Hand-over note after the customer visit

The customer sells classroom and meeting equipment by catalogue to schools, clinics and small offices. They want a desktop telepresence stand that pans and tilts the user's own tablet, so that a remote caller can look around the room. They expect 1,200 a year.

The tablet supplies camera, sound and motion commands over Bluetooth.

- Tablets: 8 to 13 inches, up to 281 x 215 mm, 6 to 12 mm thick, 0.7 kg. On or off in seconds, with nothing to set for size.
- Movement: at least 270 degrees of pan; tilt from 10 degrees forward to 35 back. Half a turn within 2.5 s, the whole tilt within 1.2 s.
- With the power off, the tilt stays where it was, with or without a tablet.
- A typical 11 inch tablet is 248 x 179 x 6 mm and 0.47 kg. If its edge is blocked while panning, it pushes with 5 N at most and stays on. A 3 N tap at its top edge must not rock the stand.
- Children will handle it. With the base held, it survives 30 N pressing on or pulling at the tablet mount, and being forced against its end stops with 2.5 N m in pan and 2.8 N m in tilt.
- Without tablet: no more than 220 mm across on the desk, 300 mm high and 1 kg.
- Four hours on its battery. It charges at 5 V from any USB-C plug, with a body up to 12.35 x 6.5 mm. It also fits a camera tripod, 1/4-20.
- One control on the stand stops the motion and switches it off, even if the software hangs. It shows link and charge.
- A school technician can change the battery with hand tools.
- Indoor use, wiped with a damp cloth.

The maker has a general machine and sheet-metal shop and an electronics bench. Regular suppliers do castings, mouldings, printed parts, extrusions, springs, rubber, woodwork and coatings.

---

## What the tablet asks of two joints

The heaviest tablet weighs 7 N. Panning it needs little: its inertia is about 0.005 kg m², so reaching 90 degrees a second in 0.2 s takes 0.04 N m. Hands set the structure. A 30 N push at the tilt axis, 196 mm above the desk, puts 4.0 N m on a pan bearing 134 mm lower.

| Choice | Taken | Weighed against it | Why it loses |
|---|---|---|---|
| Tilt axis | behind the tablet's middle | along its lower edge | a 215 mm high tablet leaning 40 degrees pulls with 7 N x 108 mm x sin 40 = 0.49 N m |
| Pan support | thin ball bearing | the servo's own shaft | 4.0 N m over some 10 mm of shaft is 400 N on small bearings |
| Tablet mount | magnets and two hooks | spring jaws | jaws must be pulled open for each tablet, up to 215 mm |
| Lead across the pan joint | coiled flat cable | slip ring | 300 degrees never needs endless turning |
| Base | 216 mm plate | 192 mm plate | 1.17 kg x 9.81 x 72 mm / 306 mm = 2.7 N from behind already rocks it |

## Standing firm under a tap

The base is a 4 mm aluminium plate, 216 mm across, on six feet, set on a 200 mm circle. I estimate 0.78 to 0.88 kg for the stand. At 0.88 kg, with the 11 inch tablet, the weight acts about 90 mm inside the line between two feet: 1.35 x 9.81 x 0.09 = 1.2 N m. The tablet's top edge is 285 mm up, so a tap on the screen there rocks the stand at 4.2 N, or 4.0 N at full forward tilt. If it comes out at 0.78 kg, that falls to 3.7 N.

A tap from behind, when the tablet leans back, is the worst: at the lighter estimate it rocks the stand at 1.25 kg x 9.81 x 83 mm / 311 mm = 3.3 N. A 192 mm plate with its feet on a 176 mm circle would rock at 2.7 N there, which sets the size. The 216 mm plate in steel would weigh 1.1 kg by itself and break the mass limit.

One 1/4-20 screw holds the drum to the plate; without the plate, the drum fits a tripod. A dowel stops it turning. The 30 N push pulls on that screw with about 30 x 186 / 36 = 155 N, so the drum's 3 mm floor is ribbed out from the insert's boss.

## A pan joint that spares its servo

A serial servo stands shaft up in the drum. A 40 x 52 x 7 mm bearing locates an aluminium hub and takes all weight and overturning. The servo turns the hub through a pin in a notch that leaves room along the axis and outward, so the mast's load stays off its shaft. What remains is torque and the pin's side force, 0.5 / 0.0145 = 34 N.

The servo's stored limit is 0.5 N m, or 0.5 / 0.124 = 4 N at the tablet's edge. A lug on the hub meets the frame at 152 degrees each way. There, 2.5 N m is 109 N on about 4.2 mm², 26 MPa.

## A tilt that stays put without power

Upright, 0.7 kg sits 39 mm in front of the axis and asks 0.29 N m with the holder; full forward it asks 0.31. Friction alone would have to hold all of that, and the servo would then lift against twice as much, 0.62 N m, above its rated 0.5.

A torsion spring therefore carries part. At 1.25 N mm a degree it gives 0.195 N m full forward and 0.126 full back. An acetal bush, squeezed by a 62 N coil spring, holds the rest: with friction of 0.2 on two faces, 0.2 x 62 x 15 mm is 0.186 N m, of which I count on 0.18. The servo moves against 0.36 N m at most. It could stall at 1.5 and push with 1.5 / 0.089 = 17 N at the tablet's top edge, so it has a stored limit of 0.5 N m as well, which leaves 5.6 N there.

## A metal spine inside the arm

The arm's shells hold the tilt servo, but the moment goes into a bent aluminium channel screwed to the hub. Its two uprights take the shells' bosses 46 mm apart. The upper boss passes on 30 x 118 / 46 = 77 N. That bends the two 2 mm uprights, 10 mm deep, to about 77 x 38 / 67 = 44 MPa. In front of them the channel is only 8 mm high and takes 30 x 0.123 = 3.7 N m on about 61 mm³, or 60 MPa. Both are well under the alloy's yield of at least 160 MPa. The upper boss has two narrow lands with room along the line between the bosses, so the mouldings need not match the bracket's pitch exactly.

## Holding on, and letting go

A thin steel plate sticks to the tablet. Four magnets hold it with about 7.5 N each, and two hooks carry the weight. Pushed from behind at a side edge, an 11 inch tablet peels off at 15 x (55 + 9) / 156 = 6 N, above the pan's 4 N.

## Power, leads and stopping

Two 850 mAh cells in series give 6.3 Wh, or 4.2 hours at 1.5 W. Both servos at stall draw 2.8 A; the cells allow 4.2 A. The tilt lead crosses the pan joint as 296 mm of coiled flat cable and rises through the hub on the axis. Pressing the button cuts the servos' supply, and holding it for 2 s switches everything off. Neither goes through the radio controller. One light shows the link and three show the charge.

## Pieces and how they are made

At 1,200 a year, with hidden bosses and smooth outsides, moulding suits the shells. They get 0.6 degrees of draft and walls near 2 mm.

| Pieces | Material | Process |
|---|---|---|
| Drum shells, cap, top cover, arm shells, slot liner, holder, button | PC-ABS | injection moulded, slides for side openings |
| Frame | PBT-GF30 | moulded, bearing seat bored |
| Coil case, friction bush | acetal | moulded |
| Light guide | PC | moulded |
| Base plate | aluminium 5052-H32 | laser cut, milled, anodised |
| Arm bracket | aluminium 5052-H32 | laser cut, bent, drilled in line |
| Hub, spool, idler pin | aluminium 6061-T6 | turned, milled |
| Retainer | stainless 301 | laser cut |
| Two springs | spring steel | coiled |
| Pads | EPDM | die cut |
| Cell tape | foam | die cut |
| Two boards | FR4 | placed, soldered |

Servos, bearing, cells, magnets, connectors, feet and screws are bought.

## Building it and changing the battery

Servo, coiled cable, hub, cells and boards are joined to the frame in the open and plugged up. This core drops into the lower shell. Upper shell, retainer, cap, bracket and arm follow, then the holder and the base.

For new cells, the technician removes the base screw and four frame screws, lifts off everything above the lower shell, pulls off the front board and the leads' plugs, undoes the main board's four screws and peels the cells off their tape.

## Check against the brief

| Target | Verdict |
|---|---|
| Tablets | met, once each has its steel plate: hooks reach 15.5 mm past its back, so 12 mm fits; a tablet under 129 mm high goes in portrait, or the plate overhangs |
| Pan and tilt range | met: 300 degrees for 270; 15 forward for 10, 40 back for 35 |
| Speed | to be tested; 90 and 60 degrees a second give about 2.2 and 1.1 s |
| Tilt holds unpowered | to be tested: empty and full forward, spring less weight is 0.175 N m against 0.18; the bush slips if its friction is under 0.19, so it needs a stronger pressure spring, for which the servo has 0.5 - 0.36 = 0.14 N m left |
| Blocked pan 5 N, tablet stays on | 4 N at stall, against 6 N to peel; the first knock at full speed to be tested |
| 3 N tap | to be tested: on paper it rocks at 3.7 to 4.0 N for a tap on the screen, and at 3.3 to 3.5 N from behind when it leans back |
| 30 N by hand | bracket met, 60 MPa of 160; drum floor, insert, frame, retainer, arm shells and holder to be tested |
| Forced stops | to be tested: pan puts 26 MPa on the lug and 21 MPa on the dowel's hole; tilt puts 142 N on the holder's ribs |
| Size | met: 216 mm across, of 220; 268 mm high at the worst tilt, of 300 |
| 1 kg | met by estimate, 0.78 to 0.88 kg |
| Four hours | to be tested; 5% in hand with new cells, which ageing uses up, so it takes larger cells or a draw below 1.5 W |
| USB-C, tripod | plug and tripod met: 13.4 x 7.4 mm opening for a 12.35 x 6.5 body; 1/4-20 insert. Charging from any USB-C source isn't shown: the main board needs a 5.1 kilohm pull-down on each CC pin, not in the model yet |
| Stop control, lights | lights met; the stop bypasses the radio controller, to be tested with the software halted |
| Battery change | met: eight cross-head screws, and a base screw with a ring to turn it by |
| Damp cloth | to be tested: the 0.8 mm pan gap has a lip behind it, but no seal |

Weak spots: at full forward tilt the hooks come within about 8 mm of the cap, where a finger can be pinched. The tilt servo's stored limit keeps the squeeze to 0.5 / 0.025 = 20 N, where its full 1.5 N m would give 60 N. A straight charging plug longer than about 20 mm under the tablet meets the cap there too. Neither is settled. The squeeze on a finger is still to be measured; if it hurts, the arm must be taller, which would also clear a longer plug but rock the stand sooner. Otherwise the customer must be asked whether an angled plug will do.

design.py (build123d, millimetres) builds the pieces and their assembly, and ends with product, the parts list, where each made piece names the folder of its shop programs. Its other words: bodies: what moves as one, the first standing still; joins: how the copies of a body hold; joints: a tree, each at 0 in the pose drawn; holds_by: the pair that keeps a setting, or hand, or load; flexible: thin and springy; stops: copies that meet at the end of a range; followers: pushed along until they touch; springs: their two ends; cables: drawn only; order: each copy with the way it comes from, and how far; show: about six seconds of the product at work; in_place: wound, tied or threaded where it sits; carries: the load of its use; yearly: how many are made in a year; spec: the ratings, loads, sizes and flows of such a product; drives: what moves each axis; tools: tool points with their payload. Part 1 of 3:

FILE: design.py
"""Pan-tilt telepresence stand for tablets of 8 to 13 inches."""
from functools import cache
from math import acos, atan2, cos, degrees, hypot, radians, sin, tan

from build123d import *


# Axes. Angles count from facing the front, upright.
PAN, PAN_TRAVEL = -36, 150
TILT, TILT_FORWARD, TILT_BACK = 26, 15, 40
TILT_Y, TILT_Z = 18, 196  # behind the tablet's centre
OVERRUN = 2  # from the end of a range to its hard stop

# Mouldings
DRAFT = 0.6
SLOPE = tan(radians(DRAFT))
SHUT_OFF = 3  # the lean of a window's edge, where cavity and core meet
CORNER_R = 1  # inside corners, half a wall
WALL, RIB, PLAY = 2, 1.2, 0.1
PILOT_D, CLEAR_D, BOSS_D = 2.1, 2.8, 5.5  # for 2.5 mm thread-forming screws
WELL_D, WELL_BORE, WELL_RECESS = 8.6, 5.8, 0.8

# Base
BASE_D, BASE_T, BASE_EDGE = 216, 4, 0.6
FOOT_D, FOOT_H, FOOT_CIRCLE, FEET = 12, 6, 200, 6  # clear bumpers at the rim
RECESS_IN, RECESS_OUT, RECESS_DEPTH = 25, 50, 1.2  # lightens the plate from below
BASE_TOP = FOOT_H + BASE_T
TRIPOD_D, TRIPOD_PITCH, TRIPOD_CLEAR, TRIPOD_L = 6.35, 1.27, 6.6, 11  # tripod thread 1/4-20 UNC
INSERT_D, INSERT_L, INSERT_BOSS_D, INSERT_BOSS_H = 8.1, 7.6, 14, 10.2  # the insert at the root of its knurls
DOWEL_D, DOWEL_HOLE, DOWEL_L, DOWEL_AT = 3, 2.98, 6, (20, 2)

# Drum
DRUM_R, DRUM_WALL = 37, 2.4
JOINT_Z, DRUM_TOP, LAP_H, LAP_PLAY = 40, 65, 2, 0.3
FLOOR_T, FLOOR_RIB_W, FLOOR_RIB_H, ROOT_FILLET = 3, 2.8, 1.8, 3  # the floor carries the whole stand on the tripod insert
FLOOR_Z = BASE_TOP + FLOOR_T
FLOOR_RIBS, FLOOR_GUSSETS, FLOOR_GUSSET_R = (-9, 20, 57, 90, 123, 160, 189, 263.5), (-69, 246), 12  # angles that miss the main board's pins and screws
GATE_AT, GATE_POCKET_D, GATE_SUNK = (-14, 8), 6, 0.6  # keeps the gate's vestige off the plate
LIP_R, LIP_H = 33.3, 2  # behind the gap
PANEL_Z = 23
BUTTON_D, BUTTON_FACE = 12.4, -36.4
SWITCH_TRAVEL, SWITCH_PRELOAD = 1.3, 0.4  # the switch's dome keeps the button on its seat
BUTTON_STROKE = round(SWITCH_TRAVEL - SWITCH_PRELOAD, 1)
DISH_W, DISH_H, DISH_FLOOR = 19, 16.2, -35.6
BUTTON_SEAT, BUTTON_FLANGE_D, BUTTON_WALL = -33.3, 15, 1.6
BLADE_T, BLADE_TIP, BLADE_RAMP, BLADE_PLAY = 1.2, 2, 22, 0.15  # the button's stem; the switch rides down its ramp as the core goes in
LIGHT_D, LIGHT_FIRST, LIGHT_PITCH, LIGHT_SUNK = 2.1, 13, 5.6, 0.5
LIGHTS_X = [-LIGHT_FIRST, *(LIGHT_FIRST + k * LIGHT_PITCH for k in range(3))]
PLUG_ROOM = (13.4, 7.4, 0.8)  # takes the largest USB Type-C plug body, 12.35 x 6.5 with square corners
POSTS = [(side * x, y) for x, y in ((27.6, -8), (15.6, 24)) for side in (1, -1)]
POST_TOP = 42

# Serial servo: its shaft is the z axis, its tail lies toward +y
SERVO_L, SERVO_W, SERVO_H, SERVO_NOSE = 40, 20, 32, 10
SERVO_HOLES, SERVO_HOLE_L, SERVO_INSERT_L = [(side * 8, y) for y in (-8, 20) for side in (1, -1)], 5, 8
SERVO_LEAD = (-6, SERVO_L - SERVO_NOSE, -6)
HORN_D, HORN_H, HORN_CIRCLE, HORN_GRIP = 16, 5.5, 12, 2.5
HORN_HOLES = [(HORN_CIRCLE / 2 * cos(radians(a)), HORN_CIRCLE / 2 * sin(radians(a))) for a in range(45, 360, 90)]
M2_CLEAR, M2_HEAD_ROOM, M2_SINK_D, M3_CLEAR = 2.3, 4.4, 4.5, 3.4

# Pan joint
BEARING_BORE, BEARING_D, BEARING_W = 40, 52, 7  # 6808
HUB_D, SEAT_D = BEARING_BORE + 0.02, BEARING_D - 0.05  # both rings are pressed, which also takes up the balls' play
NIP = 0.3  # the outer ring stands proud by more than the widths scatter, so that the retainer always clamps it
INNER_LAND_D, OUTER_LAND_D, CAP_RING_D = 43, 49, 45
BEARING_Z, RIM_TOP = DRUM_TOP - BEARING_W, DRUM_TOP - NIP
DECK_Z, DECK_R = 53, 33.5
DECK_TOP, HORN_TOP = DECK_Z + WALL, DECK_Z + HORN_H
CELL_WALL_X, CELL_WALL_T = SERVO_W / 2 + 0.3, 1.7
RETAINER_T, RETAINER_R, RETAINER_CIRCLE = 0.8, 33, 61
RETAINER_HOLES = [(RETAINER_CIRCLE / 2 * cos(radians(a)), RETAINER_CIRCLE / 2 * sin(radians(a))) for a in (30, 150, 270)]
HUB_LOW, HUB_TOP, HUB_BORE, HUB_CEILING, HUB_LEAD_D = DECK_TOP + 0.5, 69, 36, 64, 10
HUB_SCREWS = [(side * 6, y) for y in (13, -13) for side in (1, -1)]
LUG_R, LUG_HALF_ANGLE, LUG_H, LUG_FILLET, STOP_R = 24, 10, 2, 1.6, 21.9
DRIVE_R, DRIVE_THREAD_D, DRIVE_PITCH, DRIVE_HEAD_D, DRIVE_HEAD_H, DOG_D, DOG_L = 14.5, 4, 0.7, 5.5, 2.4, 2.8, 3  # the drive pin, a screw with a dog point, DIN 922
NOTCH_W, NOTCH_FLOAT, NOTCH_FLARE = DOG_D + 0.04, 0.6, 0.4  # the point floats in the spool's notch, up and outward
PUSH_OUT_R, PUSH_OUT_D = 24.4, 2.4  # two holes under the bearing's outer ring

# Clock spring: a flat cable between a fixed case and a spool on the horn
RIBBON_W, RIBBON_T, RIBBON_PITCH = 5, 0.25, 1.6
CASE_D, CASE_WALL, CASE_FLOOR, CASE_HOLE, CASE_PEG_D = 35, 1, 0.8, 17.5, 2.8
RIBBON_Z = DECK_TOP + CASE_FLOOR
CASE_PEGS, CASE_SLOT, CASE_SLOT_Y = [(14.5, 0), (-14.5, 0)], (5.6, 1.2), -15.6
SPOOL_D, SPOOL_CORE_D, SPOOL_T, SPOOL_FLOAT, SPOOL_SLOT = 34.6, 20, 1.4, 0.4, (7.5, 2.2)
SPOOL_LOW, SPOOL_FLANGE_Z, SPOOL_BORE = RIBBON_Z + SPOOL_FLOAT, RIBBON_Z + RIBBON_W + SPOOL_FLOAT, HORN_D + 0.05
SPOOL_TOP, SPOOL_SLOT_Y = SPOOL_FLANGE_Z + SPOOL_T, (SPOOL_CORE_D + SPOOL_SLOT[1]) / 2
GROMMET_BORE = RIBBON_W + 1
SPLICE_W, SPLICE_T, SPLICE_L, SPLICE_BORE = 6.2, 2.9, 10, 1.3  # where the flat cable meets a round tail: under the deck, and on the arm's bracket
DECK_SLOT, DECK_SLOT_Y = (10, 5.5, 2.1), -17.6  # passes the lead's plug
TIE_POST, TIE_POST_D, TIE_POST_H, TIE_Z, TIE_W, TIE_T = (0, -13), 3.4, 7, 47, 2.5, 1
TIE_REACH, TIE_HEAD = (TIE_POST_D + PLAY + SPLICE_T) / 2, (4, 3.4, 4.5)
ARM_SPLICE_Y, ARM_TIE_Y, TIE_HOLE_D = 22, 24.6, 3  # behind the cap's ring, where the tie has room under the bracket
TIE_HOLES = [(side * (SPLICE_W / 2 + 0.8), ARM_TIE_Y) for side in (1, -1)]

# Boards and cells
SPACER_D, SPACER_BORE, SPACER_H, SPIGOT_D, SPIGOT_L, SPACER_HOLE = 4.35, 2.25, 4, 2.8, 1.4, 3  # the main board hangs under the pan servo
BOARD_T, MAIN_R, MAIN_FRONT = 1.6, 33.5, -16.5
MAIN_TOP = DECK_Z - SERVO_H - SPACER_H
MAIN_Z = MAIN_TOP - BOARD_T
FRONT_W, FRONT_H, FRONT_Y, FRONT_LOW = 55.2, 19, -20, 14
FRONT_TOP, FRONT_GRIP_X, FRONT_PLAY, BACK_REST_X = FRONT_LOW + FRONT_H, 26, 0.25, -1.5
GUIDE_Y, GUIDE_T, GUIDE_ROD_D = -21.3, 1.5, 2.8
SHELF_X, SHELF_Z, SHELF_FRONT = (-6, 10.8), 17.8, BUTTON_SEAT + RIB + BUTTON_STROKE + 0.3  # the light guide's foot, which keys the button and shuts it in
GUIDE_SCREW, GUIDE_SCREW_L, GROOVE_LEAD = (7.5, -26), 7, 0.8
SHELF_DRAFT = (GUIDE_Y - GUIDE_SCREW[1]) * SLOPE
GUIDE_SEAT, GUIDE_SCREW_Z = SHELF_Z + SHELF_DRAFT, SHELF_Z + GUIDE_T - SHELF_DRAFT
SWITCH_W, SWITCH_BODY_H, SWITCH_H = 6, 3.5, 5
USB_W, USB_H, USB_L, USB_MOUTH = 8.94, 3.2, 6.8, 34.1  # USB Type-C receptacle
USB_Z = MAIN_TOP + USB_H / 2
PH_PITCH, PH_W, PH_H, PLUG_PROUD, PLUG_GRIP = 2, 4.5, 6, 1.8, 0.04  # JST PH
NANO_PITCH, NANO_L, NANO_W, NANO_H, NANO_MATED, NANO_GUARD = 2.5, 10.94, 3.48, 9.9, 15.6, (5.2, 2.86)  # Molex Nano-Fit, 4 ways
STRIP_PITCH, STRIP_PIN, STRIP_PIN_L, STRIP_H, STRIP_SOCKET_L = 2, 0.5, 4, 2.5, 6.35  # pin strip and its socket, 2 x 4 ways
STRIP_X, STRIP_Z = 17.2, MAIN_TOP + STRIP_PITCH
TILT_SOCKET, PAN_SOCKET = (-5.8, -13.8, 0), (-25.6, 13.9, -90)  # place, and the angle of the key from the front
CELL_SOCKETS = [(4.7, -13.3, 0), (-26.4, 3.2, -90)]
CELL_T, CELL_L, CELL_H, CELL_Z = 10, 35, 25, 40
TAPE_T, TAPE_L, TAPE_H, TAPE_R, TAPE_Z = 0.5, 32, 16, 2, 43

# Cap
GAP, CAP_TOP, CAP_EDGE = 0.8, 79.2, 1.2
CAP_LOW = DRUM_TOP + GAP
SWEEP_Y, SWEEP_R = 10, 37
COVER_R, COVER_T = 29.5, 1.8
SEAM_X, SEAM_W = 21.3, 0.4
CAP_RIM_T, CAP_WELL_R, CAP_WELL_OUT = 3.2, 28, 30
CAP_FLOOR = HUB_TOP + WALL
TAB_W, TAB_T, TAB_Z, TAB_LEAN = 5, 1.6, 78.6, 20  # the cover's gate tab, which hangs free in the bracket's window
CATCH_X, CATCH_W, CATCH_T, CATCH_TIP, BARB = 24.5, 12, 1, 2, 0.5

# Arm, seen from the side as (y, z)
ARM_W, ARM_EDGE = 40, 7.5
HEEL_Y, HEEL_Z, HEEL_R = 37.2, 75.5, 8
BACK_R, BACK_LEAN = 220, 17.5
ARM_FRONT, ROOT_R, ROOT_Z = 35.8, 50, 105
THROAT_R, THROAT_Z, NAPE_R, HEAD_R = 55, 124, 80, 18.5
SLOT_W, SLOT_H, SLOT_R, SLOT_Z, LINER_T = 14.5, 27.5, 3.5, 100.8, 3.2
LINER_MID, LINER_SUNK = 42.5, 0.4
ARM_SCREWS, ARM_SEAT_X = [(37.8, 77.8), (45.4, 123), (37, 158)], 17.3  # on the left flank
INLINE_AT, INLINE_TAIL, CRADLE_X = (45, 136), 4, 8  # the tilt lead's connector
SERVO_LEAN = 30
NOSE_R, NOSE_T, NOSE_W = 23.5, 3, 20  # tilt stop

# Arm bracket: a channel on the hub, whose two uprights stand inside the arm
BRACKET_W, BRACKET_T, BRACKET_BEND, BRACKET_PLAY = 30, 2, 2, 0.2
BRACKET_TOE, BRACKET_HEEL, BRACKET_INSET = -22.5, 33, 3
FLANGE_LOW, FLANGE_TOP, UPRIGHT_TOP, DOORWAY_TOP = HUB_TOP + BRACKET_T + BRACKET_BEND, 77, 128, 85
BRACKET_ROOM = BRACKET_W + 2 * BRACKET_PLAY
WEDGE, DIAMOND_D, LAND_W, LAND_L, LAND_LEAD = 0.05, 6, 1.6, 2.7, 15  # the lower boss is a round pin in its hole, the upper one a diamond pin
TOE_SLOT_W, TOE_EYE_D = DRIVE_HEAD_D + PLAY, HUB_LEAD_D + 0.2  # for the drive pin's head and the lead's grommet

# Holder, about the tilt axis, upright
HOLDER_TOP, HOLDER_BACK, HOLDER_FACE, HOLDER_EDGE = 64, -25.5, -33.5, 1.5
HOOK_PITCH, HOOK_W, HOOK_TOP, HOOK_TIP, HOOK_BLEND = 57, 8, -90.8, -50.5, 1.2
HOLDER_W = HOOK_PITCH + HOOK_W
ARCH_TOP, ARCH_R = -42, 14  # room for the tablet's charging plug
CHEEK_X, CHEEK_T, CHEEK_R, CHEEK_ROOT, CHEEK_SEAT_D = 20.5, 4, 11, 16, 17
HORN_X = SERVO_H / 2 + HORN_H
CHEEK_FACE = HORN_X + HORN_GRIP
SLEEVE_D, SLEEVE_BORE, SLEEVE_SEAT_D = 3.2, 2.2, 3.15  # under the horn's screws
MAGNET_D, MAGNET_H = 10, 2
MAGNETS = [(side * 23, z) for z in (28, -24) for side in (1, -1)]
HOLDER_WALL, HOOK_CORE, HOOK_PAD = 1.8, 4.2, (4, 7)
STOP_RIB_Y, STOP_RIB_T, GUSSET_L, GUSSETS_X = -17.5, 1.6, 9, (-8, 0, 8)
HALF_SWEEP = radians((TILT_FORWARD + TILT_BACK) / 2 + OVERRUN)
STOP_Z = NOSE_R * sin(HALF_SWEEP) + NOSE_T / 2 * cos(HALF_SWEEP)
PAD_T, PAD_INSET, PAD_CORNER, PAD_HOLE_D = 1, 0.5, 1, MAGNET_D + 0.5
PAD_LOW = HOOK_TOP + PAD_T + 0.3
KEEPER_T, KEEPER_W, KEEPER_H = 0.5, 64, 74

# Balance spring, in a cup on the arm's left flank; x counts to the left
CUP_D, CUP_BORE, CUP_X, CUP_WINDOW, CUP_WINDOW_DEPTH = 30.6, 27.2, 27.2, (167, 248), 2.2
CUP_CORNER_R = (CUP_D - CUP_BORE) / 4
ARBOR_D, ARBOR_FOOT_D, ARBOR_RIB_D = 16.8, 13, 19.4
BALANCE_WIRE, BALANCE_D, BALANCE_TURNS, BALANCE_PITCH, BALANCE_X = 1.2, 22, 4.25, 1.3, 20.9
FIXED_LEG, MOVING_LEG, BALANCE_PRELOAD = 13, 24, 115  # degrees of preload as drawn, at 1.25 N mm each
LEG_SEAT_Y, LEG_SEAT_Z, LEG_SEAT_W = -(BALANCE_D + BALANCE_WIRE) / 2, -STOP_Z - 0.75, 5  # the moving leg hangs in front of the axis, across the end of the holder's lower rib
BALANCE_START = 180 - TILT - 360 * (BALANCE_TURNS % 1)

# Friction hinge: a bush, keyed in the left cheek, is squeezed between the arbor and the idler pin's head
IDLER_CHEEK_X, IDLER_CHEEK_R, IDLER_CHEEK_ROOT, KEY_PLAY = 27.5, 16, 30, 0.15
BUSH_D, BUSH_FLATS, BUSH_BORE, BUSH_L, BUSH_FLANGE_D, BUSH_FLANGE_T = 16, 14, 10, 4.4, 22, 1.5
PIN_D, PIN_FLATS, PIN_FLATS_L, PIN_HEAD_T, PIN_BORE, PIN_HOLE, PIN_FLOAT = BUSH_BORE - 0.2, 8, 2.7, 2, 7.3, 4.2, 0.6
WASHER_D, WASHER_BORE, WASHER_T = 8, 4.3, 0.5  # ISO 7092 M4
PIN_SEAT = CUP_X + BUSH_L + BUSH_FLANGE_T
SHOULDER_D, SHOULDER_L, SHOULDER_HEAD_D, SHOULDER_HEAD_H, SHOULDER_THREAD_D, SHOULDER_THREAD_L = 4, 16, 7, 3, 3, 7
PRESSURE_WIRE, PRESSURE_D, PRESSURE_COILS, PRESSURE_FREE, PRESSURE_FITTED = 1.1, 7, 5, 14.8, 10.5  # 62 N
WASHER_X = SERVO_H / 2 + SHOULDER_L - WASHER_T
PRESSURE_X = WASHER_X - PRESSURE_FITTED
PIN_JOURNAL_L = PIN_SEAT - PRESSURE_X
PIN_MOUTH, PIN_MOUTH_L = WASHER_D + 0.2, PIN_SEAT + PIN_HEAD_T - WASHER_X + 0.5  # its floor meets the washer when the pin lifts by 0.5

# Tablet
TABLET_W, TABLET_H, TABLET_T, TABLET_R, BEZEL = 247.6, 178.5, 5.9, 14, 5.5
TABLET_BACK, TABLET_Z = HOLDER_FACE - PAD_T - KEEPER_T, HOOK_TOP + PAD_T + TABLET_H / 2
DISPLAY_T = 1
ANTENNA_X, ANTENNA_Y, ANTENNA_W, SPEAKER_FIRST, SPEAKER_PITCH, MICROPHONE_X = 110, 23.2, 1.2, 28, 2.6, 66

UP, DOWN, RIGHT, LEFT, REAR, FRONT = (0, 0, 1), (0, 0, -1), (1, 0, 0), (-1, 0, 0), (0, 1, 0), (0, -1, 0)
ON_FLOOR = (Align.CENTER, Align.CENTER, Align.MIN)
POST_ANGLES = [degrees(atan2(y, x)) for x, y in POSTS]
SIDES = (1, -1)

# Where the two servos lie: in the drum, and in the arm
PAN_SERVO = Pos(0, 0, DECK_Z)
TILT_SERVO = Plane((SERVO_H / 2, TILT_Y, TILT_Z), (0, -cos(radians(SERVO_LEAN)), -sin(radians(SERVO_LEAN))), RIGHT).location
HEAD_HOLES = [tuple((TILT_SERVO * Pos(x, y)).position)[1:] for x, y in SERVO_HOLES]


# ---------------------------------------------------------------- sketches and features

def level(z):
    return Plane.XY.offset(z)


def flank(x):
    """Sketch plane for (y, z), extruding to the right."""
    return Plane.YZ.offset(x)


def facing(y):
    """Sketch plane for (x, z), extruding to the front."""
    return Plane.XZ.offset(-y)


def outline(plane, corners):
    with BuildSketch(plane) as sketch:
        with BuildLine():
            Polyline(*corners, close=True)
        make_face()
    return sketch.sketch


def rounded(plane, spots, width, height, radius=0):
    with BuildSketch(plane) as sketch:
        with Locations(*spots):
            RectangleRounded(width, height, radius) if radius else Rectangle(width, height)
    return sketch.sketch


def turned(corners, mode=Mode.ADD):
    """Revolves a half section of (radius, z) about Z."""
    revolve(outline(Plane.XZ, corners), Axis.Z, mode=mode)


def drafted(sketch, way, length, mode=Mode.ADD, angle=DRAFT):
    """Extrudes a sketch so that it narrows by the draft."""
    for face in sketch.faces():
        with BuildPart(mode=Mode.PRIVATE) as prism:
            extrude(face, length, dir=way)
            sides = [f for f in prism.faces() if abs(f.normal_at().dot(Vector(way))) < 0.5]
            draft(sides, Plane(face.center(), z_dir=way), angle)
        add(prism.part, mode=mode)


def bosses(roots, way, d, length, angle=DRAFT, mode=Mode.ADD):
    """Round posts of diameter d at their roots."""
    with Locations(*[Plane(root, z_dir=way).location for root in roots]):
        if angle:
            Cone(d / 2, d / 2 - length * tan(radians(angle)), length, align=ON_FLOOR, mode=mode)
        else:
            Cylinder(d / 2, length, align=ON_FLOOR, mode=mode)


def holes(mouths, way, d, depth, angle=0):
    bosses(mouths, way, d, depth, angle, Mode.SUBTRACT)


def double_d(plane, d, flats):
    """A round with two flats, which lie along the plane's x."""
    with BuildSketch(plane) as sketch:
        Circle(d / 2)
        Rectangle(2 * d, flats, mode=Mode.INTERSECT)
    return sketch.sketch


def at_z(spots, z):
    return [(x, y, z) for x, y in spots]


def at_x(spots, x):
    return [(x, y, z) for y, z in spots]


def at_y(spots, y):
    return [(x, y, z) for x, z in spots]


def polar(radius, angle):
    return radius * cos(radians(angle)), radius * sin(radians(angle))


def spokes(z, angles, inner, outer, width):
    with BuildSketch(level(z)) as sketch:
        for angle in angles:
            with Locations(polar((inner + outer) / 2, angle)):
                Rectangle(outer - inner, width, rotation=angle)
    return sketch.sketch


def sector(z, middle, half_angle, inner, outer):
    with BuildSketch(level(z)) as sketch:
        with BuildLine():
            arcs = [CenterArc((0, 0), r, middle - half_angle, 2 * half_angle) for r in (inner, outer)]
            Line(arcs[0] @ 0, arcs[1] @ 0)
            Line(arcs[0] @ 1, arcs[1] @ 1)
        make_face()
    return sketch.sketch


def drum_r(z, inset=0):
    """Both shells are widest at their joint."""
    return DRUM_R - inset - abs(z - JOINT_Z) * SLOPE


# ---------------------------------------------------------------- outer bodies

@cache
def arm_outline(inset=0):
    """Tangent arcs round heel, back, nape, head, throat and root; hollow ones have a negative radius."""
    back_y = HEEL_Y - (BACK_R - HEEL_R) * cos(radians(BACK_LEAN))
    back_z = HEEL_Z + (BACK_R - HEEL_R) * sin(radians(BACK_LEAN))
    arcs = [(HEEL_Y, HEEL_Z, HEEL_R), (back_y, back_z, BACK_R), (back_y + BACK_R - NAPE_R, back_z, NAPE_R), (TILT_Y, TILT_Z, HEAD_R),
            (ARM_FRONT - THROAT_R, THROAT_Z, -THROAT_R), (ARM_FRONT - ROOT_R, ROOT_Z, -ROOT_R)]
    normals = []
    for (y0, z0, r0), (y1, z1, r1) in zip(arcs, arcs[1:] + arcs[:1]):
        ratio = round((r0 - r1) / hypot(y1 - y0, z1 - z0), 9)
        normals.append(degrees(atan2(z1 - z0, y1 - y0) - acos(ratio)))

    def on(k, angle):
        y, z, r = arcs[k % len(arcs)]
        return Vector(y, z) + Vector(*polar(r - inset, angle))

    with BuildSketch(flank(0)) as sketch:
        with BuildLine():
            for k, (_, _, r) in enumerate(arcs):
                start, end = normals[k - 1], normals[k]
                turn = (end - start) % 360 if r > 0 else -((start - end) % 360)
                ThreePointArc(on(k, start), on(k, start + turn / 2), on(k, end))
                if (on(k + 1, end) - on(k, end)).length > 0.01:
                    Line(on(k, end), on(k + 1, end))
        make_face()
    return sketch.sketch


@cache
def arm_half(inset=0):
    """The right half of the arm as one solid, or what lies so far inside its skin."""
    with BuildPart() as half:
        drafted(arm_outline(inset), RIGHT, ARM_W / 2 - inset)
        fillet(half.faces().sort_by(Axis.X)[-1].edges(), ARM_EDGE - inset)
    return half.part


@cache
def arm_room():
    """What the cap leaves free for the arm, whose shells come in from either side."""
    with BuildPart() as room:
        extrude(arm_outline(-PLAY), COVER_R, both=True)
    return room.part


@cache
def under_sweep(depth=0):
    """All that lies so deep under the cap's top, which is flat in front and sweeps up to the arm."""
    centre, reach = Vector(SWEEP_Y, CAP_TOP + SWEEP_R), DRUM_R + 25
    start, middle, end = (centre + Vector(*polar(SWEEP_R + depth, a)) for a in (-90, -65, -40))
    with BuildPart() as solid:
        with BuildSketch(flank(0)):
            with BuildLine():
                ThreePointArc(start, middle, end)
                Polyline(end, (reach, end.Y), (reach, JOINT_Z), (-reach, JOINT_Z), (-reach, start.Y), start)
            make_face()
        extrude(amount=reach, both=True)
    return solid.part


@cache
def cap_body():
    with BuildPart() as body:
        bosses([(0, 0, CAP_LOW)], UP, 2 * DRUM_R, SWEEP_R)
        add(under_sweep(), mode=Mode.INTERSECT)
        skirt = body.faces().filter_by(GeomType.CONE)[0]
        fillet([e for e in skirt.edges() if e.bounding_box().min.Z > CAP_TOP - 1], CAP_EDGE)
    return body.part


def holder_outline(inset=0, low=HOOK_TOP - HOOK_W, y=HOLDER_FACE):
    """A horseshoe: round top, two legs down to low."""
    half, arch = HOLDER_W / 2 - inset, (HOOK_PITCH - HOOK_W) / 2 + inset
    shoulder = HOLDER_TOP - HOLDER_W / 2
    with BuildSketch(facing(y)) as sketch:
        with BuildLine():
            ThreePointArc((half, shoulder), (0, shoulder + half), (-half, shoulder))
            Polyline((-half, shoulder), (-half, low), (-arch, low), (-arch, ARCH_TOP + inset), (arch, ARCH_TOP + inset), (arch, low), (half, low), (half, shoulder))
        make_face()
        rows = sketch.vertices().group_by(Axis.Y)
        fillet(rows[1], ARCH_R + inset)
        fillet(sketch.vertices().group_by(Axis.Y)[0], HOLDER_EDGE + 0.3 if inset == 0 else PAD_CORNER)
    return sketch.sketch


@cache
def holder_body():
    with BuildPart() as body:
        drafted(holder_outline(), REAR, HOLDER_BACK - HOLDER_FACE)
        fillet(body.faces().sort_by(Axis.Y)[-1].edges(), HOLDER_EDGE)
        tips = [(side * HOOK_PITCH / 2, HOOK_TOP - HOOK_W / 2) for side in (1, -1)]
        # each hook is blended into its leg, and the blend is trimmed to the leg's width
        with BuildPart() as hooks:
            extrude(rounded(facing(HOLDER_FACE), tips, 2 * HOOK_W, 2 * HOOK_W), -WALL)
            drafted(rounded(facing(HOLDER_FACE), tips, HOOK_W, HOOK_W, HOLDER_EDGE + 0.3), FRONT, HOLDER_FACE - HOOK_TIP)
            fillet([edge for face in hooks.faces() for wire in face.inner_wires() for edge in wire.edges()], HOOK_BLEND)
            legs = rounded(facing(HOLDER_FACE), [(x, HOOK_TOP) for x, _ in tips], HOOK_W, 2 * HOOK_W, HOLDER_EDGE + 0.3)
            with BuildPart(mode=Mode.INTERSECT):
                drafted(legs, FRONT, HOLDER_FACE - HOOK_TIP)
        fillet(body.edges().group_by(Axis.Y)[0], 0.8)
    return body.part


# ---------------------------------------------------------------- base and drum

def make_base_plate():
    with BuildPart() as plate:
        Cylinder(BASE_D / 2, BASE_T, align=ON_FLOOR)
        chamfer(plate.edges().filter_by(GeomType.CIRCLE), BASE_EDGE)
        turned([(RECESS_IN, 0), (RECESS_OUT, 0), (RECESS_OUT, RECESS_DEPTH), (RECESS_IN, RECESS_DEPTH)], Mode.SUBTRACT)
        holes([(0, 0, 0)], UP, TRIPOD_CLEAR, BASE_T)
        holes(at_z([DOWEL_AT], 0), UP, DOWEL_HOLE, BASE_T)
    return plate.part


def panel_openings():
    """The button's dished hole and the four light holes."""
    with BuildPart() as openings:
        with BuildSketch(facing(-DRUM_R - 0.2)):
            with Locations((0, PANEL_Z)):
                Ellipse(DISH_W / 2, DISH_H / 2)
        with BuildSketch(facing(DISH_FLOOR)):
            with Locations((0, PANEL_Z)):
                Circle(BUTTON_D / 2 + 0.15)
        loft(ruled=True)
        bosses([(0, DISH_FLOOR, PANEL_Z)], REAR, BUTTON_D + 0.3, 3, 0)
        for x in LIGHTS_X:
            inside = (drum_r(PANEL_Z, DRUM_WALL + 2) ** 2 - x ** 2) ** 0.5
            bosses([(x, -inside, PANEL_Z)], FRONT, LIGHT_D, DRUM_R + 0.2 - inside, 0)
    return openings.part


def make_lower_shell():
    lap_r, lap_top, rail_top = DRUM_R - DRUM_WALL / 2 - LAP_PLAY / 2, JOINT_Z + LAP_H, FRONT_TOP - 4
    with BuildPart() as shell:
        turned([(0, BASE_TOP), (drum_r(BASE_TOP) - 0.4, BASE_TOP), (drum_r(BASE_TOP + 0.4), BASE_TOP + 0.4), (DRUM_R, JOINT_Z), (lap_r, JOINT_Z), (lap_r - PLAY / 2, lap_top), (0, lap_top)])
        with BuildPart(mode=Mode.SUBTRACT):
            # the room, round the tripod insert's boss with its root fillet
            boss_r, boss_top = INSERT_BOSS_D / 2, BASE_TOP + INSERT_BOSS_H
            root, corner = (boss_r, FLOOR_Z), (drum_r(FLOOR_Z, DRUM_WALL), FLOOR_Z)
            with BuildSketch(Plane.XZ) as room:
                Polygon((0, boss_top), (boss_r - PLAY, boss_top), root, corner, (DRUM_R - DRUM_WALL + PLAY / 2, lap_top), (0, lap_top), align=None)
                for spot, radius in ((root, ROOT_FILLET), (corner, WALL / 2)):
                    fillet(room.vertices().sort_by_distance(spot)[0], radius)
            revolve(axis=Axis.Z)
            # ribs from the boss to the wells and the wall; the front one ends at the board's back rest
            *long_ribs, front_rib = FLOOR_RIBS
            for angles, reach in ((long_ribs, DRUM_R), ([front_rib], -FRONT_Y - BOARD_T - 0.7), (FLOOR_GUSSETS, FLOOR_GUSSET_R)):
                drafted(spokes(FLOOR_Z, angles, boss_r - 1, reach, FLOOR_RIB_W), UP, FLOOR_RIB_H, Mode.SUBTRACT)
            # a bump over the gate's pocket keeps the floor's thickness
            bosses(at_z([GATE_AT], FLOOR_Z), UP, GATE_POCKET_D + 2, GATE_SUNK, 45, Mode.SUBTRACT)
            # seat for the button's flange
            drafted(rounded(level(FLOOR_Z), [(0, BUTTON_SEAT - 5 + PLAY / 2)], 30, 10), UP, FRONT_TOP - FLOOR_Z, Mode.SUBTRACT)
            # the rail on which the button's blade slides, and the light guide's screw boss
            rail_end, rail_z = GUIDE_Y - GUIDE_T - 1, PANEL_Z - BUTTON_FLANGE_D / 2 - BLADE_PLAY
            drafted(rounded(level(FLOOR_Z), [(0, (rail_end - DRUM_R) / 2)], FLOOR_RIB_W, DRUM_R + rail_end), UP, rail_z - FLOOR_Z, Mode.SUBTRACT)
            bosses(at_z([GUIDE_SCREW], FLOOR_Z), UP, BOSS_D - 0.3, GUIDE_SEAT - FLOOR_Z, mode=Mode.SUBTRACT)
            # grooves with flared mouths, ledges and a back rest for the front board
            rails = [(side * (FRONT_GRIP_X + 3), y) for side in SIDES for y in (FRONT_Y - 0.7 - FRONT_PLAY, FRONT_Y + BOARD_T + 0.75)]
            with BuildPart(mode=Mode.SUBTRACT):
                drafted(rounded(level(FLOOR_Z), rails, 6, 1.4), UP, rail_top - FLOOR_Z)
                mouth = [(BOARD_T / 2, rail_top - 3 * GROOVE_LEAD), (BOARD_T / 2 + GROOVE_LEAD, rail_top)]
                extrude(outline(flank(0), [(FRONT_Y + BOARD_T / 2 + side * y, z) for side in SIDES for y, z in mouth[::side]]), DRUM_R, both=True, mode=Mode.SUBTRACT)
            drafted(rounded(level(FLOOR_Z), [(BACK_REST_X, rails[1][1])], 6, 1.4), UP, PANEL_Z + 1 - FLOOR_Z, Mode.SUBTRACT)
            drafted(rounded(level(FLOOR_Z), [(side * 12, FRONT_Y + BOARD_T / 2) for side in SIDES], RIB, 5), UP, FRONT_LOW - FRONT_PLAY - FLOOR_Z, Mode.SUBTRACT)
            # ties from the screw wells to the wall
            drafted(spokes(FLOOR_Z, POST_ANGLES, RETAINER_CIRCLE / 2, DRUM_R, 1.6), UP, JOINT_Z - FLOOR_Z, Mode.SUBTRACT)
        holes(at_z([GUIDE_SCREW], GUIDE_SEAT), DOWN, PILOT_D, GUIDE_SCREW_L - GUIDE_T + 0.7, DRAFT)
        # wells for the frame's legs
        bosses(at_z(POSTS, FLOOR_Z), UP, WELL_D, POST_TOP + WELL_RECESS - FLOOR_Z)
        holes(at_z(POSTS, BASE_TOP), UP, WELL_BORE, POST_TOP - WALL - BASE_TOP, DRAFT)
        holes(at_z(POSTS, POST_TOP), UP, BOSS_D, WELL_RECESS)
        holes(at_z(POSTS, POST_TOP), DOWN, CLEAR_D, WALL)
        # holes for the tripod insert and the dowel
        holes([(0, 0, BASE_TOP)], UP, INSERT_D - PLAY / 2, INSERT_L)
        holes([(0, 0, BASE_TOP + INSERT_L)], UP, TRIPOD_CLEAR + 0.4, 1)
        holes(at_z([DOWEL_AT], BASE_TOP), UP, DOWEL_D + 0.2, FLOOR_T)
        # the gate's pocket
        holes(at_z([GATE_AT], BASE_TOP), UP, GATE_POCKET_D, GATE_SUNK, 45)
        add(panel_openings(), mode=Mode.SUBTRACT)
        # room for the USB plug
        extrude(rounded(facing(DRUM_R + 1), [(0, USB_Z)], *PLUG_ROOM), 5, mode=Mode.SUBTRACT)
    return shell.part


def make_upper_shell():
    lap_r, lap_top, under = DRUM_R - DRUM_WALL / 2 + LAP_PLAY / 2, JOINT_Z + LAP_H + 0.2, DRUM_TOP - WALL
    bore = BEARING_D / 2 + WALL + 0.2
    with BuildPart() as shell:
        turned([(lap_r, JOINT_Z), (DRUM_R, JOINT_Z), (drum_r(DRUM_TOP - 0.3), DRUM_TOP - 0.3), (drum_r(DRUM_TOP) - 0.3, DRUM_TOP),
                (LIP_R + RIB, DRUM_TOP), (LIP_R + RIB - PLAY, DRUM_TOP + LIP_H), (LIP_R + PLAY, DRUM_TOP + LIP_H), (LIP_R, RIM_TOP),
                (bore, RIM_TOP), (bore + PLAY / 2, under), (drum_r(under, DRUM_WALL), under), (drum_r(lap_top, DRUM_WALL), lap_top), (lap_r - LAP_H * SLOPE, lap_top)])
        holes(at_z(RETAINER_HOLES, DRUM_TOP), DOWN, CLEAR_D, WALL)
    return shell.part


def make_button():
    """Its axis is z, pointing into the drum; the face is at z = 0."""
    r, flange, stem = BUTTON_D / 2, BUTTON_SEAT - BUTTON_FACE, FRONT_Y - SWITCH_H + SWITCH_PRELOAD - BUTTON_FACE
    rim = BUTTON_FLANGE_D / 2 - PLAY / 2
    with BuildPart() as button:
        turned([(0, 0), (r - flange * SLOPE, 0), (r, flange), (BUTTON_FLANGE_D / 2, flange), (rim, flange + RIB),
                (r - 1.4, flange + RIB), (r - 1.5, BUTTON_WALL), (0, BUTTON_WALL)])
        fillet(button.edges().group_by(Axis.Z)[0], 0.5)
        # the blade has a ramp on both edges, so that it fits either way up
        with BuildPart():
            edge = [(r - 1, BUTTON_WALL), (r - 1, flange + RIB), (rim - PLAY / 2, flange + RIB),
                    (rim - PLAY, stem - (rim - BLADE_TIP / 2) * tan(radians(BLADE_RAMP))), (BLADE_TIP / 2, stem)]
            extrude(outline(flank(0), [(side * y, z) for side in SIDES for y, z in edge[::side]]), BLADE_T, both=True)
            drafted(rounded(level(BUTTON_WALL), [(0, 0)], BLADE_T, 2 * BUTTON_FLANGE_D), UP, stem, Mode.INTERSECT)
    return button.part


def make_light_guide():
    """Four rods end in the light holes. Their comb passes under the switch, and its foot is screwed to the shell"""
    comb_front = GUIDE_Y - GUIDE_T
    with BuildPart() as guide:
        with BuildSketch(facing(GUIDE_Y)):
            with Locations(((LIGHTS_X[0] + LIGHTS_X[-1]) / 2, SHELF_Z)):
                Rectangle(LIGHTS_X[-1] - LIGHTS_X[0] + 3.2, 2 * GUIDE_T)
            for x in LIGHTS_X:
                SlotCenterPoint((x, (SHELF_Z + PANEL_Z + 0.5) / 2), (x, PANEL_Z), 3.2)
        extrude(amount=GUIDE_T)
        # the foot's two toes straddle the button's blade and end behind its flange
        for outer, side in zip(SHELF_X, (-1, 1)):
            inner = side * (BLADE_T / 2 + BLADE_PLAY)
            drafted(rounded(facing(GUIDE_Y), [((inner + outer) / 2, SHELF_Z + GUIDE_T / 2)], abs(outer - inner), GUIDE_T), FRONT, GUIDE_Y - SHELF_FRONT)
        holes(at_z([GUIDE_SCREW], SHELF_Z), UP, CLEAR_D, GUIDE_T)
        for d, length, angle, inset in ((GUIDE_ROD_D, 12, DRAFT, DRUM_WALL + PLAY), (LIGHT_D - PLAY, 13, DRAFT, LIGHT_SUNK)):
            with BuildPart():
                bosses([(x, comb_front, PANEL_Z) for x in LIGHTS_X], FRONT, d, length, angle)
                Cylinder(drum_r(PANEL_Z, inset), 2 * DRUM_TOP, mode=Mode.INTERSECT)
    return guide.part


def make_main_board():
    with BuildPart() as board:
        with BuildSketch():
            Circle(MAIN_R)
            with Locations((0, MAIN_FRONT - MAIN_R)):
                Rectangle(2 * MAIN_R + 2, 2 * MAIN_R, mode=Mode.SUBTRACT)
            for post, angle in zip(POSTS, POST_ANGLES):
                SlotCenterPoint(Vector(post) + Vector(polar(5, angle)), post, WELL_D + 1, mode=Mode.SUBTRACT)
            Circle(INSERT_BOSS_D / 2 + 0.5, mode=Mode.SUBTRACT)
            with Locations(*SERVO_HOLES):
                Circle(SPACER_HOLE / 2, mode=Mode.SUBTRACT)
        extrude(amount=BOARD_T)
    return board.part


def make_front_board():
    """Its origin lies behind the button; the switch and the lights are on its top."""
    with BuildPart() as board:
        extrude(rounded(level(0), [(0, FRONT_LOW + FRONT_H / 2 - PANEL_Z)], FRONT_W, FRONT_H, 1), BOARD_T)
    return board.part


def make_cell_tape():
    with BuildPart() as tape:
        extrude(rounded(level(0), [(0, 0)], TAPE_L, TAPE_H, TAPE_R), TAPE_T)
    return tape.part


# ---------------------------------------------------------------- pan joint

def make_frame():
    seat, land = SEAT_D / 2, OUTER_LAND_D / 2
    with BuildPart() as frame:
        turned([(0, DECK_Z), (DECK_R, DECK_Z), (DECK_R - PLAY / 2, DECK_TOP), (seat + WALL + 0.15, DECK_TOP), (seat + WALL, RIM_TOP), (seat + 0.5, RIM_TOP),
                (seat, RIM_TOP - 0.5), (seat, BEARING_Z), (land, BEARING_Z), (land - PLAY / 2, DECK_TOP), (0, DECK_TOP)])
        # the seat's wall is blended into the deck; inside, the blend leaves room for the hub's lug
        for rank, radius in ((1, CORNER_R), (0, CORNER_R / 2)):
            fillet(frame.edges().filter_by(GeomType.CIRCLE).filter_by_position(Axis.Z, DECK_TOP - PLAY, DECK_TOP + PLAY).sort_by(SortBy.RADIUS)[rank], radius)
        # the stop that the hub's lug meets from either side, with its whole flank
        with BuildPart():
            extrude(sector(DECK_TOP, -90, 180 - PAN_TRAVEL - OVERRUN - LUG_HALF_ANGLE, STOP_R, land + 0.5), HUB_LOW + LUG_H - DECK_TOP)
            for side in SIDES:
                extrude(lug_outline(DECK_TOP).rotate(Axis.Z, side * (PAN_TRAVEL + OVERRUN)), 2 * LUG_H, mode=Mode.SUBTRACT)
        # the post to which the coil's fixed end is tied
        bosses(at_z([TIE_POST], DECK_Z), DOWN, TIE_POST_D + PLAY, TIE_POST_H)
        bosses(at_z(RETAINER_HOLES, DECK_TOP), UP, BOSS_D + 0.2, DRUM_TOP - WALL - DECK_TOP)
        holes(at_z(RETAINER_HOLES, DRUM_TOP - WALL), DOWN, PILOT_D, DRUM_TOP - WALL - DECK_Z, DRAFT)
        bosses(at_z(POSTS, DECK_Z), DOWN, BOSS_D, DECK_Z - POST_TOP)
        holes(at_z(POSTS, POST_TOP), UP, PILOT_D, DECK_Z - POST_TOP - 0.5, DRAFT)
        # walls between servo and cells, which also hold the front board down
        walls = [(side * (CELL_WALL_X + CELL_WALL_T / 2), -1) for side in SIDES]
        drafted(rounded(level(DECK_Z), walls, CELL_WALL_T, 39), DOWN, DECK_Z - FRONT_TOP - FRONT_PLAY - PLAY)
        holes([(0, 0, DECK_Z)], UP, HORN_D + 0.6, WALL)
        holes([(side * PUSH_OUT_R, 0, BEARING_Z) for side in SIDES], DOWN, PUSH_OUT_D, BEARING_Z - DECK_Z, DRAFT)
        holes(at_z(CASE_PEGS, DECK_Z), UP, CASE_PEG_D + 2 * PLAY, WALL)
        extrude(rounded(level(DECK_Z), [(0, DECK_SLOT_Y)], *DECK_SLOT), WALL, mode=Mode.SUBTRACT)
        with Locations(*at_z(SERVO_HOLES, DECK_TOP)):
            CounterSinkHole(M2_CLEAR / 2, M2_SINK_D / 2, WALL, 90)
    return frame.part


def lug_outline(z=HUB_LOW):
    with BuildSketch(level(z)) as sketch:
        Circle(INNER_LAND_D / 2)
        add(sector(0, 90, LUG_HALF_ANGLE, HUB_BORE / 2, LUG_R))
        fillet([v for v in sketch.vertices() if v.Y > HUB_BORE / 2 and hypot(v.X, v.Y) < LUG_R - 1], LUG_FILLET)
    return sketch.sketch


def make_pan_hub():
    """The bearing alone locates it; its skirt covers the clock spring."""
    seat, land, bore = HUB_D / 2, INNER_LAND_D / 2, HUB_BORE / 2
    with BuildPart() as hub:
        turned([(0, HUB_TOP), (seat - 0.5, HUB_TOP), (seat, HUB_TOP - 0.5), (seat, BEARING_Z), (land, BEARING_Z), (land, HUB_LOW), (0, HUB_LOW)])
        extrude(lug_outline(), LUG_H)
        turned([(0, HUB_LOW), (bore + 0.4, HUB_LOW), (bore, HUB_LOW + 0.4), (bore, HUB_CEILING), (0, HUB_CEILING)], Mode.SUBTRACT)
        for spots, d in (([(0, 0)], HUB_LEAD_D), (HUB_SCREWS, 3), ([(0, -DRIVE_R)], DRIVE_THREAD_D)):
            holes(at_z(spots, HUB_TOP), DOWN, d, HUB_TOP - HUB_CEILING)
    return hub.part


def make_spool():
    """It sits on the horn, carries the clock spring's inner end, and drives the hub's pin by a flared notch in its flange."""
    core, rim, bore = SPOOL_CORE_D / 2, SPOOL_D / 2, SPOOL_BORE / 2
    with BuildPart() as spool:
        turned([(0, HORN_TOP), (bore, HORN_TOP), (bore, SPOOL_LOW + 0.3), (bore + 0.3, SPOOL_LOW), (core - 0.3, SPOOL_LOW), (core, SPOOL_LOW + 0.3),
                (core, SPOOL_FLANGE_Z), (rim, SPOOL_FLANGE_Z), (rim, SPOOL_TOP), (0, SPOOL_TOP)])
        holes(at_z(HORN_HOLES, HORN_TOP), UP, M2_CLEAR, HORN_GRIP)
        holes(at_z(HORN_HOLES, SPOOL_TOP), DOWN, M2_HEAD_ROOM, SPOOL_TOP - HORN_TOP - HORN_GRIP)
        with BuildSketch(level(SPOOL_FLANGE_Z)):
            SlotCenterPoint((0, -rim), (0, NOTCH_FLOAT - DRIVE_R), NOTCH_W)
            with Locations((0, SPOOL_SLOT_Y)):
                SlotOverall(*SPOOL_SLOT)
        extrude(amount=SPOOL_T, mode=Mode.SUBTRACT)
        with BuildSketch(level(SPOOL_TOP)) as mouth:
            SlotCenterPoint((0, -rim), (0, NOTCH_FLOAT - DRIVE_R), NOTCH_W + 2 * NOTCH_FLARE)
        drafted(mouth.sketch, DOWN, NOTCH_FLARE, Mode.SUBTRACT, 45)
    return spool.part


def make_coil_case():
    outer, inner, top = CASE_D / 2, CASE_D / 2 - CASE_WALL, RIBBON_Z + RIBBON_W
    with BuildPart() as case:
        turned([(CASE_HOLE / 2, DECK_TOP), (outer - PLAY, DECK_TOP), (outer, top), (inner, top), (inner - PLAY, RIBBON_Z), (CASE_HOLE / 2, RIBBON_Z)])
        bosses(at_z(CASE_PEGS, DECK_TOP), DOWN, CASE_PEG_D, WALL - 2 * PLAY, 3)
        extrude(rounded(level(DECK_TOP), [(0, CASE_SLOT_Y)], *CASE_SLOT, 0.5), CASE_FLOOR, mode=Mode.SUBTRACT)
    return case.part

def make_retainer():
    """Drawn flat; its screws dish it over the bearing's outer ring"""
    with BuildPart() as ring:
        Cylinder(RETAINER_R, RETAINER_T, align=ON_FLOOR)
        holes([(0, 0, 0)], UP, OUTER_LAND_D, RETAINER_T)
        holes(at_z(RETAINER_HOLES, 0), UP, CLEAR_D, RETAINER_T)
    return ring.part


# ---------------------------------------------------------------- cap and arm

def bracket_window():
    """The way for the bracket through the cap's rear."""
    with BuildPart() as window:
        extrude(rounded(level(HUB_TOP - BRACKET_PLAY), [(0, DRUM_R - 5)], BRACKET_ROOM, 18), SWEEP_R)
        add(under_sweep(CAP_RIM_T - 0.2), mode=Mode.INTERSECT)
    return window.part


def bracket_bed():
    """The gap in the cap's floor, in which the bracket lies on the hub."""
    with BuildPart() as bed:
        extrude(rounded(level(HUB_TOP), [(0, 1)], BRACKET_ROOM, 2 * (1 + BRACKET_PLAY - BRACKET_TOE), 0.5), WALL + CORNER_R)
    return bed.part


def make_cap():
    ring = HUB_D / 2 + PLAY
    with BuildPart() as cap:
        add(cap_body())
        # cored from below, round a well that reaches down to the hub
        with BuildPart(mode=Mode.SUBTRACT) as room:
            bosses([(0, 0, CAP_LOW)], UP, 2 * (DRUM_R - WALL), SWEEP_R)
            bosses([(0, 0, HUB_TOP)], UP, 2 * CAP_WELL_OUT - 0.3, SWEEP_R, -DRAFT, Mode.SUBTRACT)
            add(under_sweep(CAP_RIM_T), mode=Mode.INTERSECT)
            walls = room.faces().filter_by(GeomType.CONE)
            fillet([e for e in walls.edges() if e.bounding_box().min.Z > CAP_FLOOR], CORNER_R)
            fillet(room.edges().filter_by(Plane.XY).filter_by_position(Axis.Z, HUB_TOP - PLAY, HUB_TOP + PLAY), CORNER_R + WALL)
        with BuildPart(mode=Mode.SUBTRACT) as well:
            bosses([(0, 0, CAP_FLOOR)], UP, 2 * CAP_WELL_R - 0.3, SWEEP_R, -DRAFT)
            fillet(well.edges().group_by(Axis.Z)[0], CORNER_R)
        # rebate for the cover; its ledge is open over the bracket
        with BuildPart(mode=Mode.SUBTRACT):
            bosses([(0, 0, CAP_FLOOR)], UP, 2 * (COVER_R - PLAY), SWEEP_R, -1)
            with BuildPart(mode=Mode.SUBTRACT):
                add(under_sweep(COVER_T))
                extrude(rounded(level(CAP_FLOOR), [(0, DRUM_R - 5)], BRACKET_ROOM, 18), SWEEP_R, mode=Mode.SUBTRACT)
        add(arm_room(), mode=Mode.SUBTRACT)
        # a short seam across the rim on either side of the arm
        with BuildPart(mode=Mode.SUBTRACT):
            extrude(rounded(level(CAP_FLOOR), [(side * SEAM_X, DRUM_R / 2 + 5) for side in SIDES], SEAM_W, DRUM_R / 2), SWEEP_R)
            add(under_sweep(SEAM_W), mode=Mode.SUBTRACT)
        add(bracket_window(), mode=Mode.SUBTRACT)
        add(bracket_bed(), mode=Mode.SUBTRACT)
        # ring round the hub, which the bracket clamps on the inner race
        turned([(ring, HUB_TOP), (ring, DRUM_TOP + 1.5), (ring + 0.3, DRUM_TOP), (INNER_LAND_D / 2, DRUM_TOP), (CAP_RING_D / 2, HUB_TOP)])
        # holes for the cover's catches
        window = CATCH_T + BARB + 5 * PLAY
        extrude(rounded(level(HUB_TOP), [(side * (CATCH_X + PLAY - window / 2), 0) for side in SIDES], window, CATCH_W + 0.5), WALL, mode=Mode.SUBTRACT)
    return cap.part


def under_cover():
    """All that lies under the cover."""
    with BuildPart() as room:
        add(under_sweep(COVER_T))
        with BuildPart(mode=Mode.SUBTRACT):
            drafted(rounded(level(TAB_Z), [(0, COVER_R - 2 * PLAY - TAB_T + DRUM_R / 2)], DRUM_R, DRUM_R), UP, SWEEP_R, angle=-2 * DRAFT)
            drafted(rounded(level(TAB_Z), [(0, DRUM_R)], TAB_W, 2 * DRUM_R), UP, SWEEP_R, Mode.INTERSECT, -TAB_LEAN)
    return room.part


def make_top_cover():
    root, barb, tip = CAP_TOP - COVER_T, CATCH_X + BARB, HUB_TOP - CATCH_TIP
    with BuildPart() as cover:
        bosses([(0, 0, root)], UP, 2 * (COVER_R - 2 * PLAY), SWEEP_R)
        add(under_sweep(), mode=Mode.INTERSECT)
        add(under_cover(), mode=Mode.SUBTRACT)
        # two catches hook under the cap's floor; they are reached from behind once the arm's shells are off
        for side in SIDES:
            with BuildPart():
                section = [(CATCH_X - CATCH_T - PLAY, root), (CATCH_X, root), (CATCH_X, HUB_TOP), (barb, HUB_TOP - 0.01), (barb, HUB_TOP - 0.8), (CATCH_X - PLAY, tip), (CATCH_X - CATCH_T + PLAY / 2, tip)]
                extrude(outline(facing(0), [(side * x, z) for x, z in section]), CATCH_W, both=True)
                drafted(rounded(level(root), [(side * CATCH_X, 0)], 6, CATCH_W), DOWN, root - tip, Mode.INTERSECT)
    return cover.part


def upright_outline():
    """A side of the bracket above its bend: a low flange, a knee under the cap's sweep, and an upright that follows the arm's inside."""
    low_left = (Align.MIN, Align.MIN)
    with BuildSketch(flank(0)) as sketch:
        with Locations((SWEEP_Y, FLANGE_LOW)):
            Rectangle(HEEL_Y - SWEEP_Y, DOORWAY_TOP - FLANGE_LOW, align=low_left)
        with Locations((SWEEP_Y, CAP_TOP + SWEEP_R)):
            Circle(SWEEP_R + CAP_RIM_T + BRACKET_PLAY, mode=Mode.SUBTRACT)
        add(flank(0).to_local_coords(arm_outline(BRACKET_INSET)))
        with Locations((BRACKET_TOE, FLANGE_LOW)):
            Rectangle(BRACKET_HEEL - BRACKET_TOE, FLANGE_TOP - FLANGE_LOW, align=low_left)
            Rectangle(BASE_D, UPRIGHT_TOP - FLANGE_LOW, align=low_left, mode=Mode.INTERSECT)
        fillet(sketch.vertices().group_by(Axis.Y)[-1], 3)
        fillet(sketch.vertices().sort_by_distance((BRACKET_HEEL, DOORWAY_TOP))[0], 1)
        fillet(sketch.vertices().sort_by_distance((BRACKET_TOE, FLANGE_TOP))[0], 1)
    return sketch.sketch


def toe_slot():
    """It clocks the bracket on the drive pin's head, and lets the flat cable into the eye on the axis."""
    with BuildSketch(level(HUB_TOP)) as sketch:
        Circle(TOE_EYE_D / 2)
        Rectangle(TOE_SLOT_W, -BRACKET_TOE, align=(Align.CENTER, Align.MAX))
        Polygon((0, BRACKET_TOE + TOE_SLOT_W), (-TOE_SLOT_W, BRACKET_TOE), (TOE_SLOT_W, BRACKET_TOE), align=None)
    return sketch.sketch


def make_arm_bracket():
    with BuildPart() as bracket:
        with BuildSketch(facing(BRACKET_HEEL)):
            with Locations((0, UPRIGHT_TOP)):
                RectangleRounded(BRACKET_W, 2 * (UPRIGHT_TOP - HUB_TOP), BRACKET_BEND + BRACKET_T)
                RectangleRounded(BRACKET_W - 2 * BRACKET_T, 2 * (UPRIGHT_TOP - HUB_TOP - BRACKET_T), BRACKET_BEND, mode=Mode.SUBTRACT)
            Rectangle(2 * BRACKET_W, 2 * FLANGE_LOW, mode=Mode.INTERSECT)
        extrude(amount=BRACKET_HEEL - BRACKET_TOE)
        for x in (-BRACKET_W / 2, BRACKET_W / 2 - BRACKET_T):
            extrude(Pos(x, 0, 0) * upright_outline(), BRACKET_T, dir=RIGHT)
        extrude(toe_slot(), BRACKET_T, dir=UP, mode=Mode.SUBTRACT)
        holes(at_z(HUB_SCREWS, HUB_TOP), UP, M3_CLEAR, BRACKET_T)
        holes(at_z(TIE_HOLES, HUB_TOP), UP, TIE_HOLE_D, BRACKET_T)
        for mouth, d in zip(at_x(ARM_SCREWS, BRACKET_W / 2), (BOSS_D, DIAMOND_D)):
            holes([mouth], LEFT, d, BRACKET_W)
    return bracket.part


def doorway():
    """Where the bracket comes into the arm, inside the cap. It widens toward the seam."""
    jamb = BRACKET_HEEL + BRACKET_PLAY
    corners = [(SWEEP_Y, CAP_LOW), (jamb, CAP_LOW), (jamb, FLANGE_LOW), (HEEL_Y, FLANGE_TOP), (HEEL_Y, DOORWAY_TOP), (SWEEP_Y, DOORWAY_TOP)]
    with BuildPart() as opening:
        drafted(outline(flank(BRACKET_ROOM / 2), corners), LEFT, BRACKET_ROOM / 2, angle=-SHUT_OFF)
    return opening.part


def liner_outline(plane, grow=0):
    """The liner's rim, or its window in the arm. Both ends rise by 0.2 toward the seam, where the shells' moulds shut off"""
    half, peak = SLOT_W / 2 + LINER_T + grow, SLOT_H / 2 + LINER_T + PLAY + grow
    eave = peak - half * tan(radians(SHUT_OFF))
    with BuildSketch(plane) as sketch:
        with Locations((0, SLOT_Z)):
            Polygon((half, eave), (0, peak), (-half, eave), (-half, -eave), (0, -peak), (half, -eave), align=None)
        fillet([v for v in sketch.vertices() if abs(v.X) > half / 2], SLOT_R + LINER_T)
    return sketch.sketch


def liner_window():
    with BuildPart() as window:
        extrude(liner_outline(facing(DRUM_R + 25), PLAY / 2), DRUM_R, dir=FRONT)
    return window.part


def diamond_lands():
    """Two lands with a lead-in make a boss a diamond pin: it fits across the line to the lower boss, and has 0.45 of room along it"""
    (y0, z0), (y, z), root = *ARM_SCREWS[:2], BRACKET_ROOM / 2
    with BuildPart() as lands:
        bosses([(root, y, z)], LEFT, DIAMOND_D + WEDGE, LAND_L)
        bosses([(root - LAND_L, y, z)], LEFT, DIAMOND_D + WEDGE - 2 * LAND_L * SLOPE, LAND_L, LAND_LEAD)
        with BuildSketch(flank(root)) as strip:
            with Locations((y, z)):
                Rectangle(LAND_W, WELL_D, rotation=degrees(atan2(z - z0, y - y0)))
        drafted(strip.sketch, LEFT, 2 * LAND_L, Mode.INTERSECT)
    return lands.part


@cache
def arm_shell():
    """What the two shells have in common, as the right one."""
    nose_angle = 180 - (TILT_BACK - TILT_FORWARD) / 2
    with BuildPart() as shell:
        add(arm_half())
        # the corner that continues the cap's wall beside the arm
        with BuildPart():
            drafted(arm_outline(PLAY / 2), RIGHT, COVER_R)
            add(cap_body(), mode=Mode.INTERSECT)
        # the nose that meets the holder's stop ribs
        with BuildSketch(flank(0)) as nose:
            with Locations(Vector(TILT_Y, TILT_Z) + Vector(polar(NOSE_R - 4, nose_angle))):
                Rectangle(8, NOSE_T, rotation=nose_angle)
        drafted(nose.sketch, RIGHT, NOSE_W / 2)
        with BuildPart(mode=Mode.SUBTRACT):
            add(arm_half(WALL))
            # a rib that ties the upper screw boss to the walls
            drafted(rounded(flank(ARM_W / 2), ARM_SCREWS[2:], 40, RIB + 0.2), LEFT, 8, Mode.SUBTRACT)
        add(doorway(), mode=Mode.SUBTRACT)
        # screw bosses that meet at the seam; the lower two wedge into the bracket's holes, up to their shoulders
        add(inner_bosses(ARM_SCREWS, WELL_D, BRACKET_ROOM / 2 - PLAY))
        bosses(at_x(ARM_SCREWS, BRACKET_ROOM / 2), LEFT, BOSS_D + WEDGE, BRACKET_ROOM / 2)
        add(diamond_lands())
        add(liner_window(), mode=Mode.SUBTRACT)
    return shell.part


def inner_bosses(spots, d, end_x):
    """Bosses from the right shell's wall toward the seam and past it, as far as end_x."""
    with BuildPart() as posts:
        bosses(at_x(spots, ARM_W / 2), LEFT, d, ARM_W / 2 - end_x)
        with BuildPart(mode=Mode.INTERSECT):
            add(arm_half(WALL / 2))
            mirror(about=Plane.YZ)
    return posts.part


def make_arm_right():
    flank_x, servo_x = ARM_W / 2, SERVO_H / 2
    with BuildPart() as shell:
        add(arm_shell())
        holes(at_x(ARM_SCREWS, 0), RIGHT, PILOT_D, flank_x - WALL - 0.5, DRAFT)
        # two ribs on which the lead's socket lies
        with BuildPart():
            drafted(rounded(flank(flank_x), [(INLINE_AT[0] + side * 2.5, INLINE_AT[1] + 1) for side in SIDES], RIB + 0.3, INLINE_TAIL + PH_H), LEFT, flank_x - CRADLE_X)
            add(arm_half(WALL / 2), mode=Mode.INTERSECT)
        # seats for the servo and the hole for its horn
        add(inner_bosses(HEAD_HOLES, M2_HEAD_ROOM + 2 * RIB, servo_x))
        holes(at_x(HEAD_HOLES, flank_x), LEFT, M2_HEAD_ROOM, WALL, 2 * DRAFT)
        holes(at_x(HEAD_HOLES, servo_x), RIGHT, M2_CLEAR, WALL)
        holes([(flank_x, TILT_Y, TILT_Z)], LEFT, HORN_D + 0.6, flank_x - servo_x, 2 * DRAFT)
    return shell.part
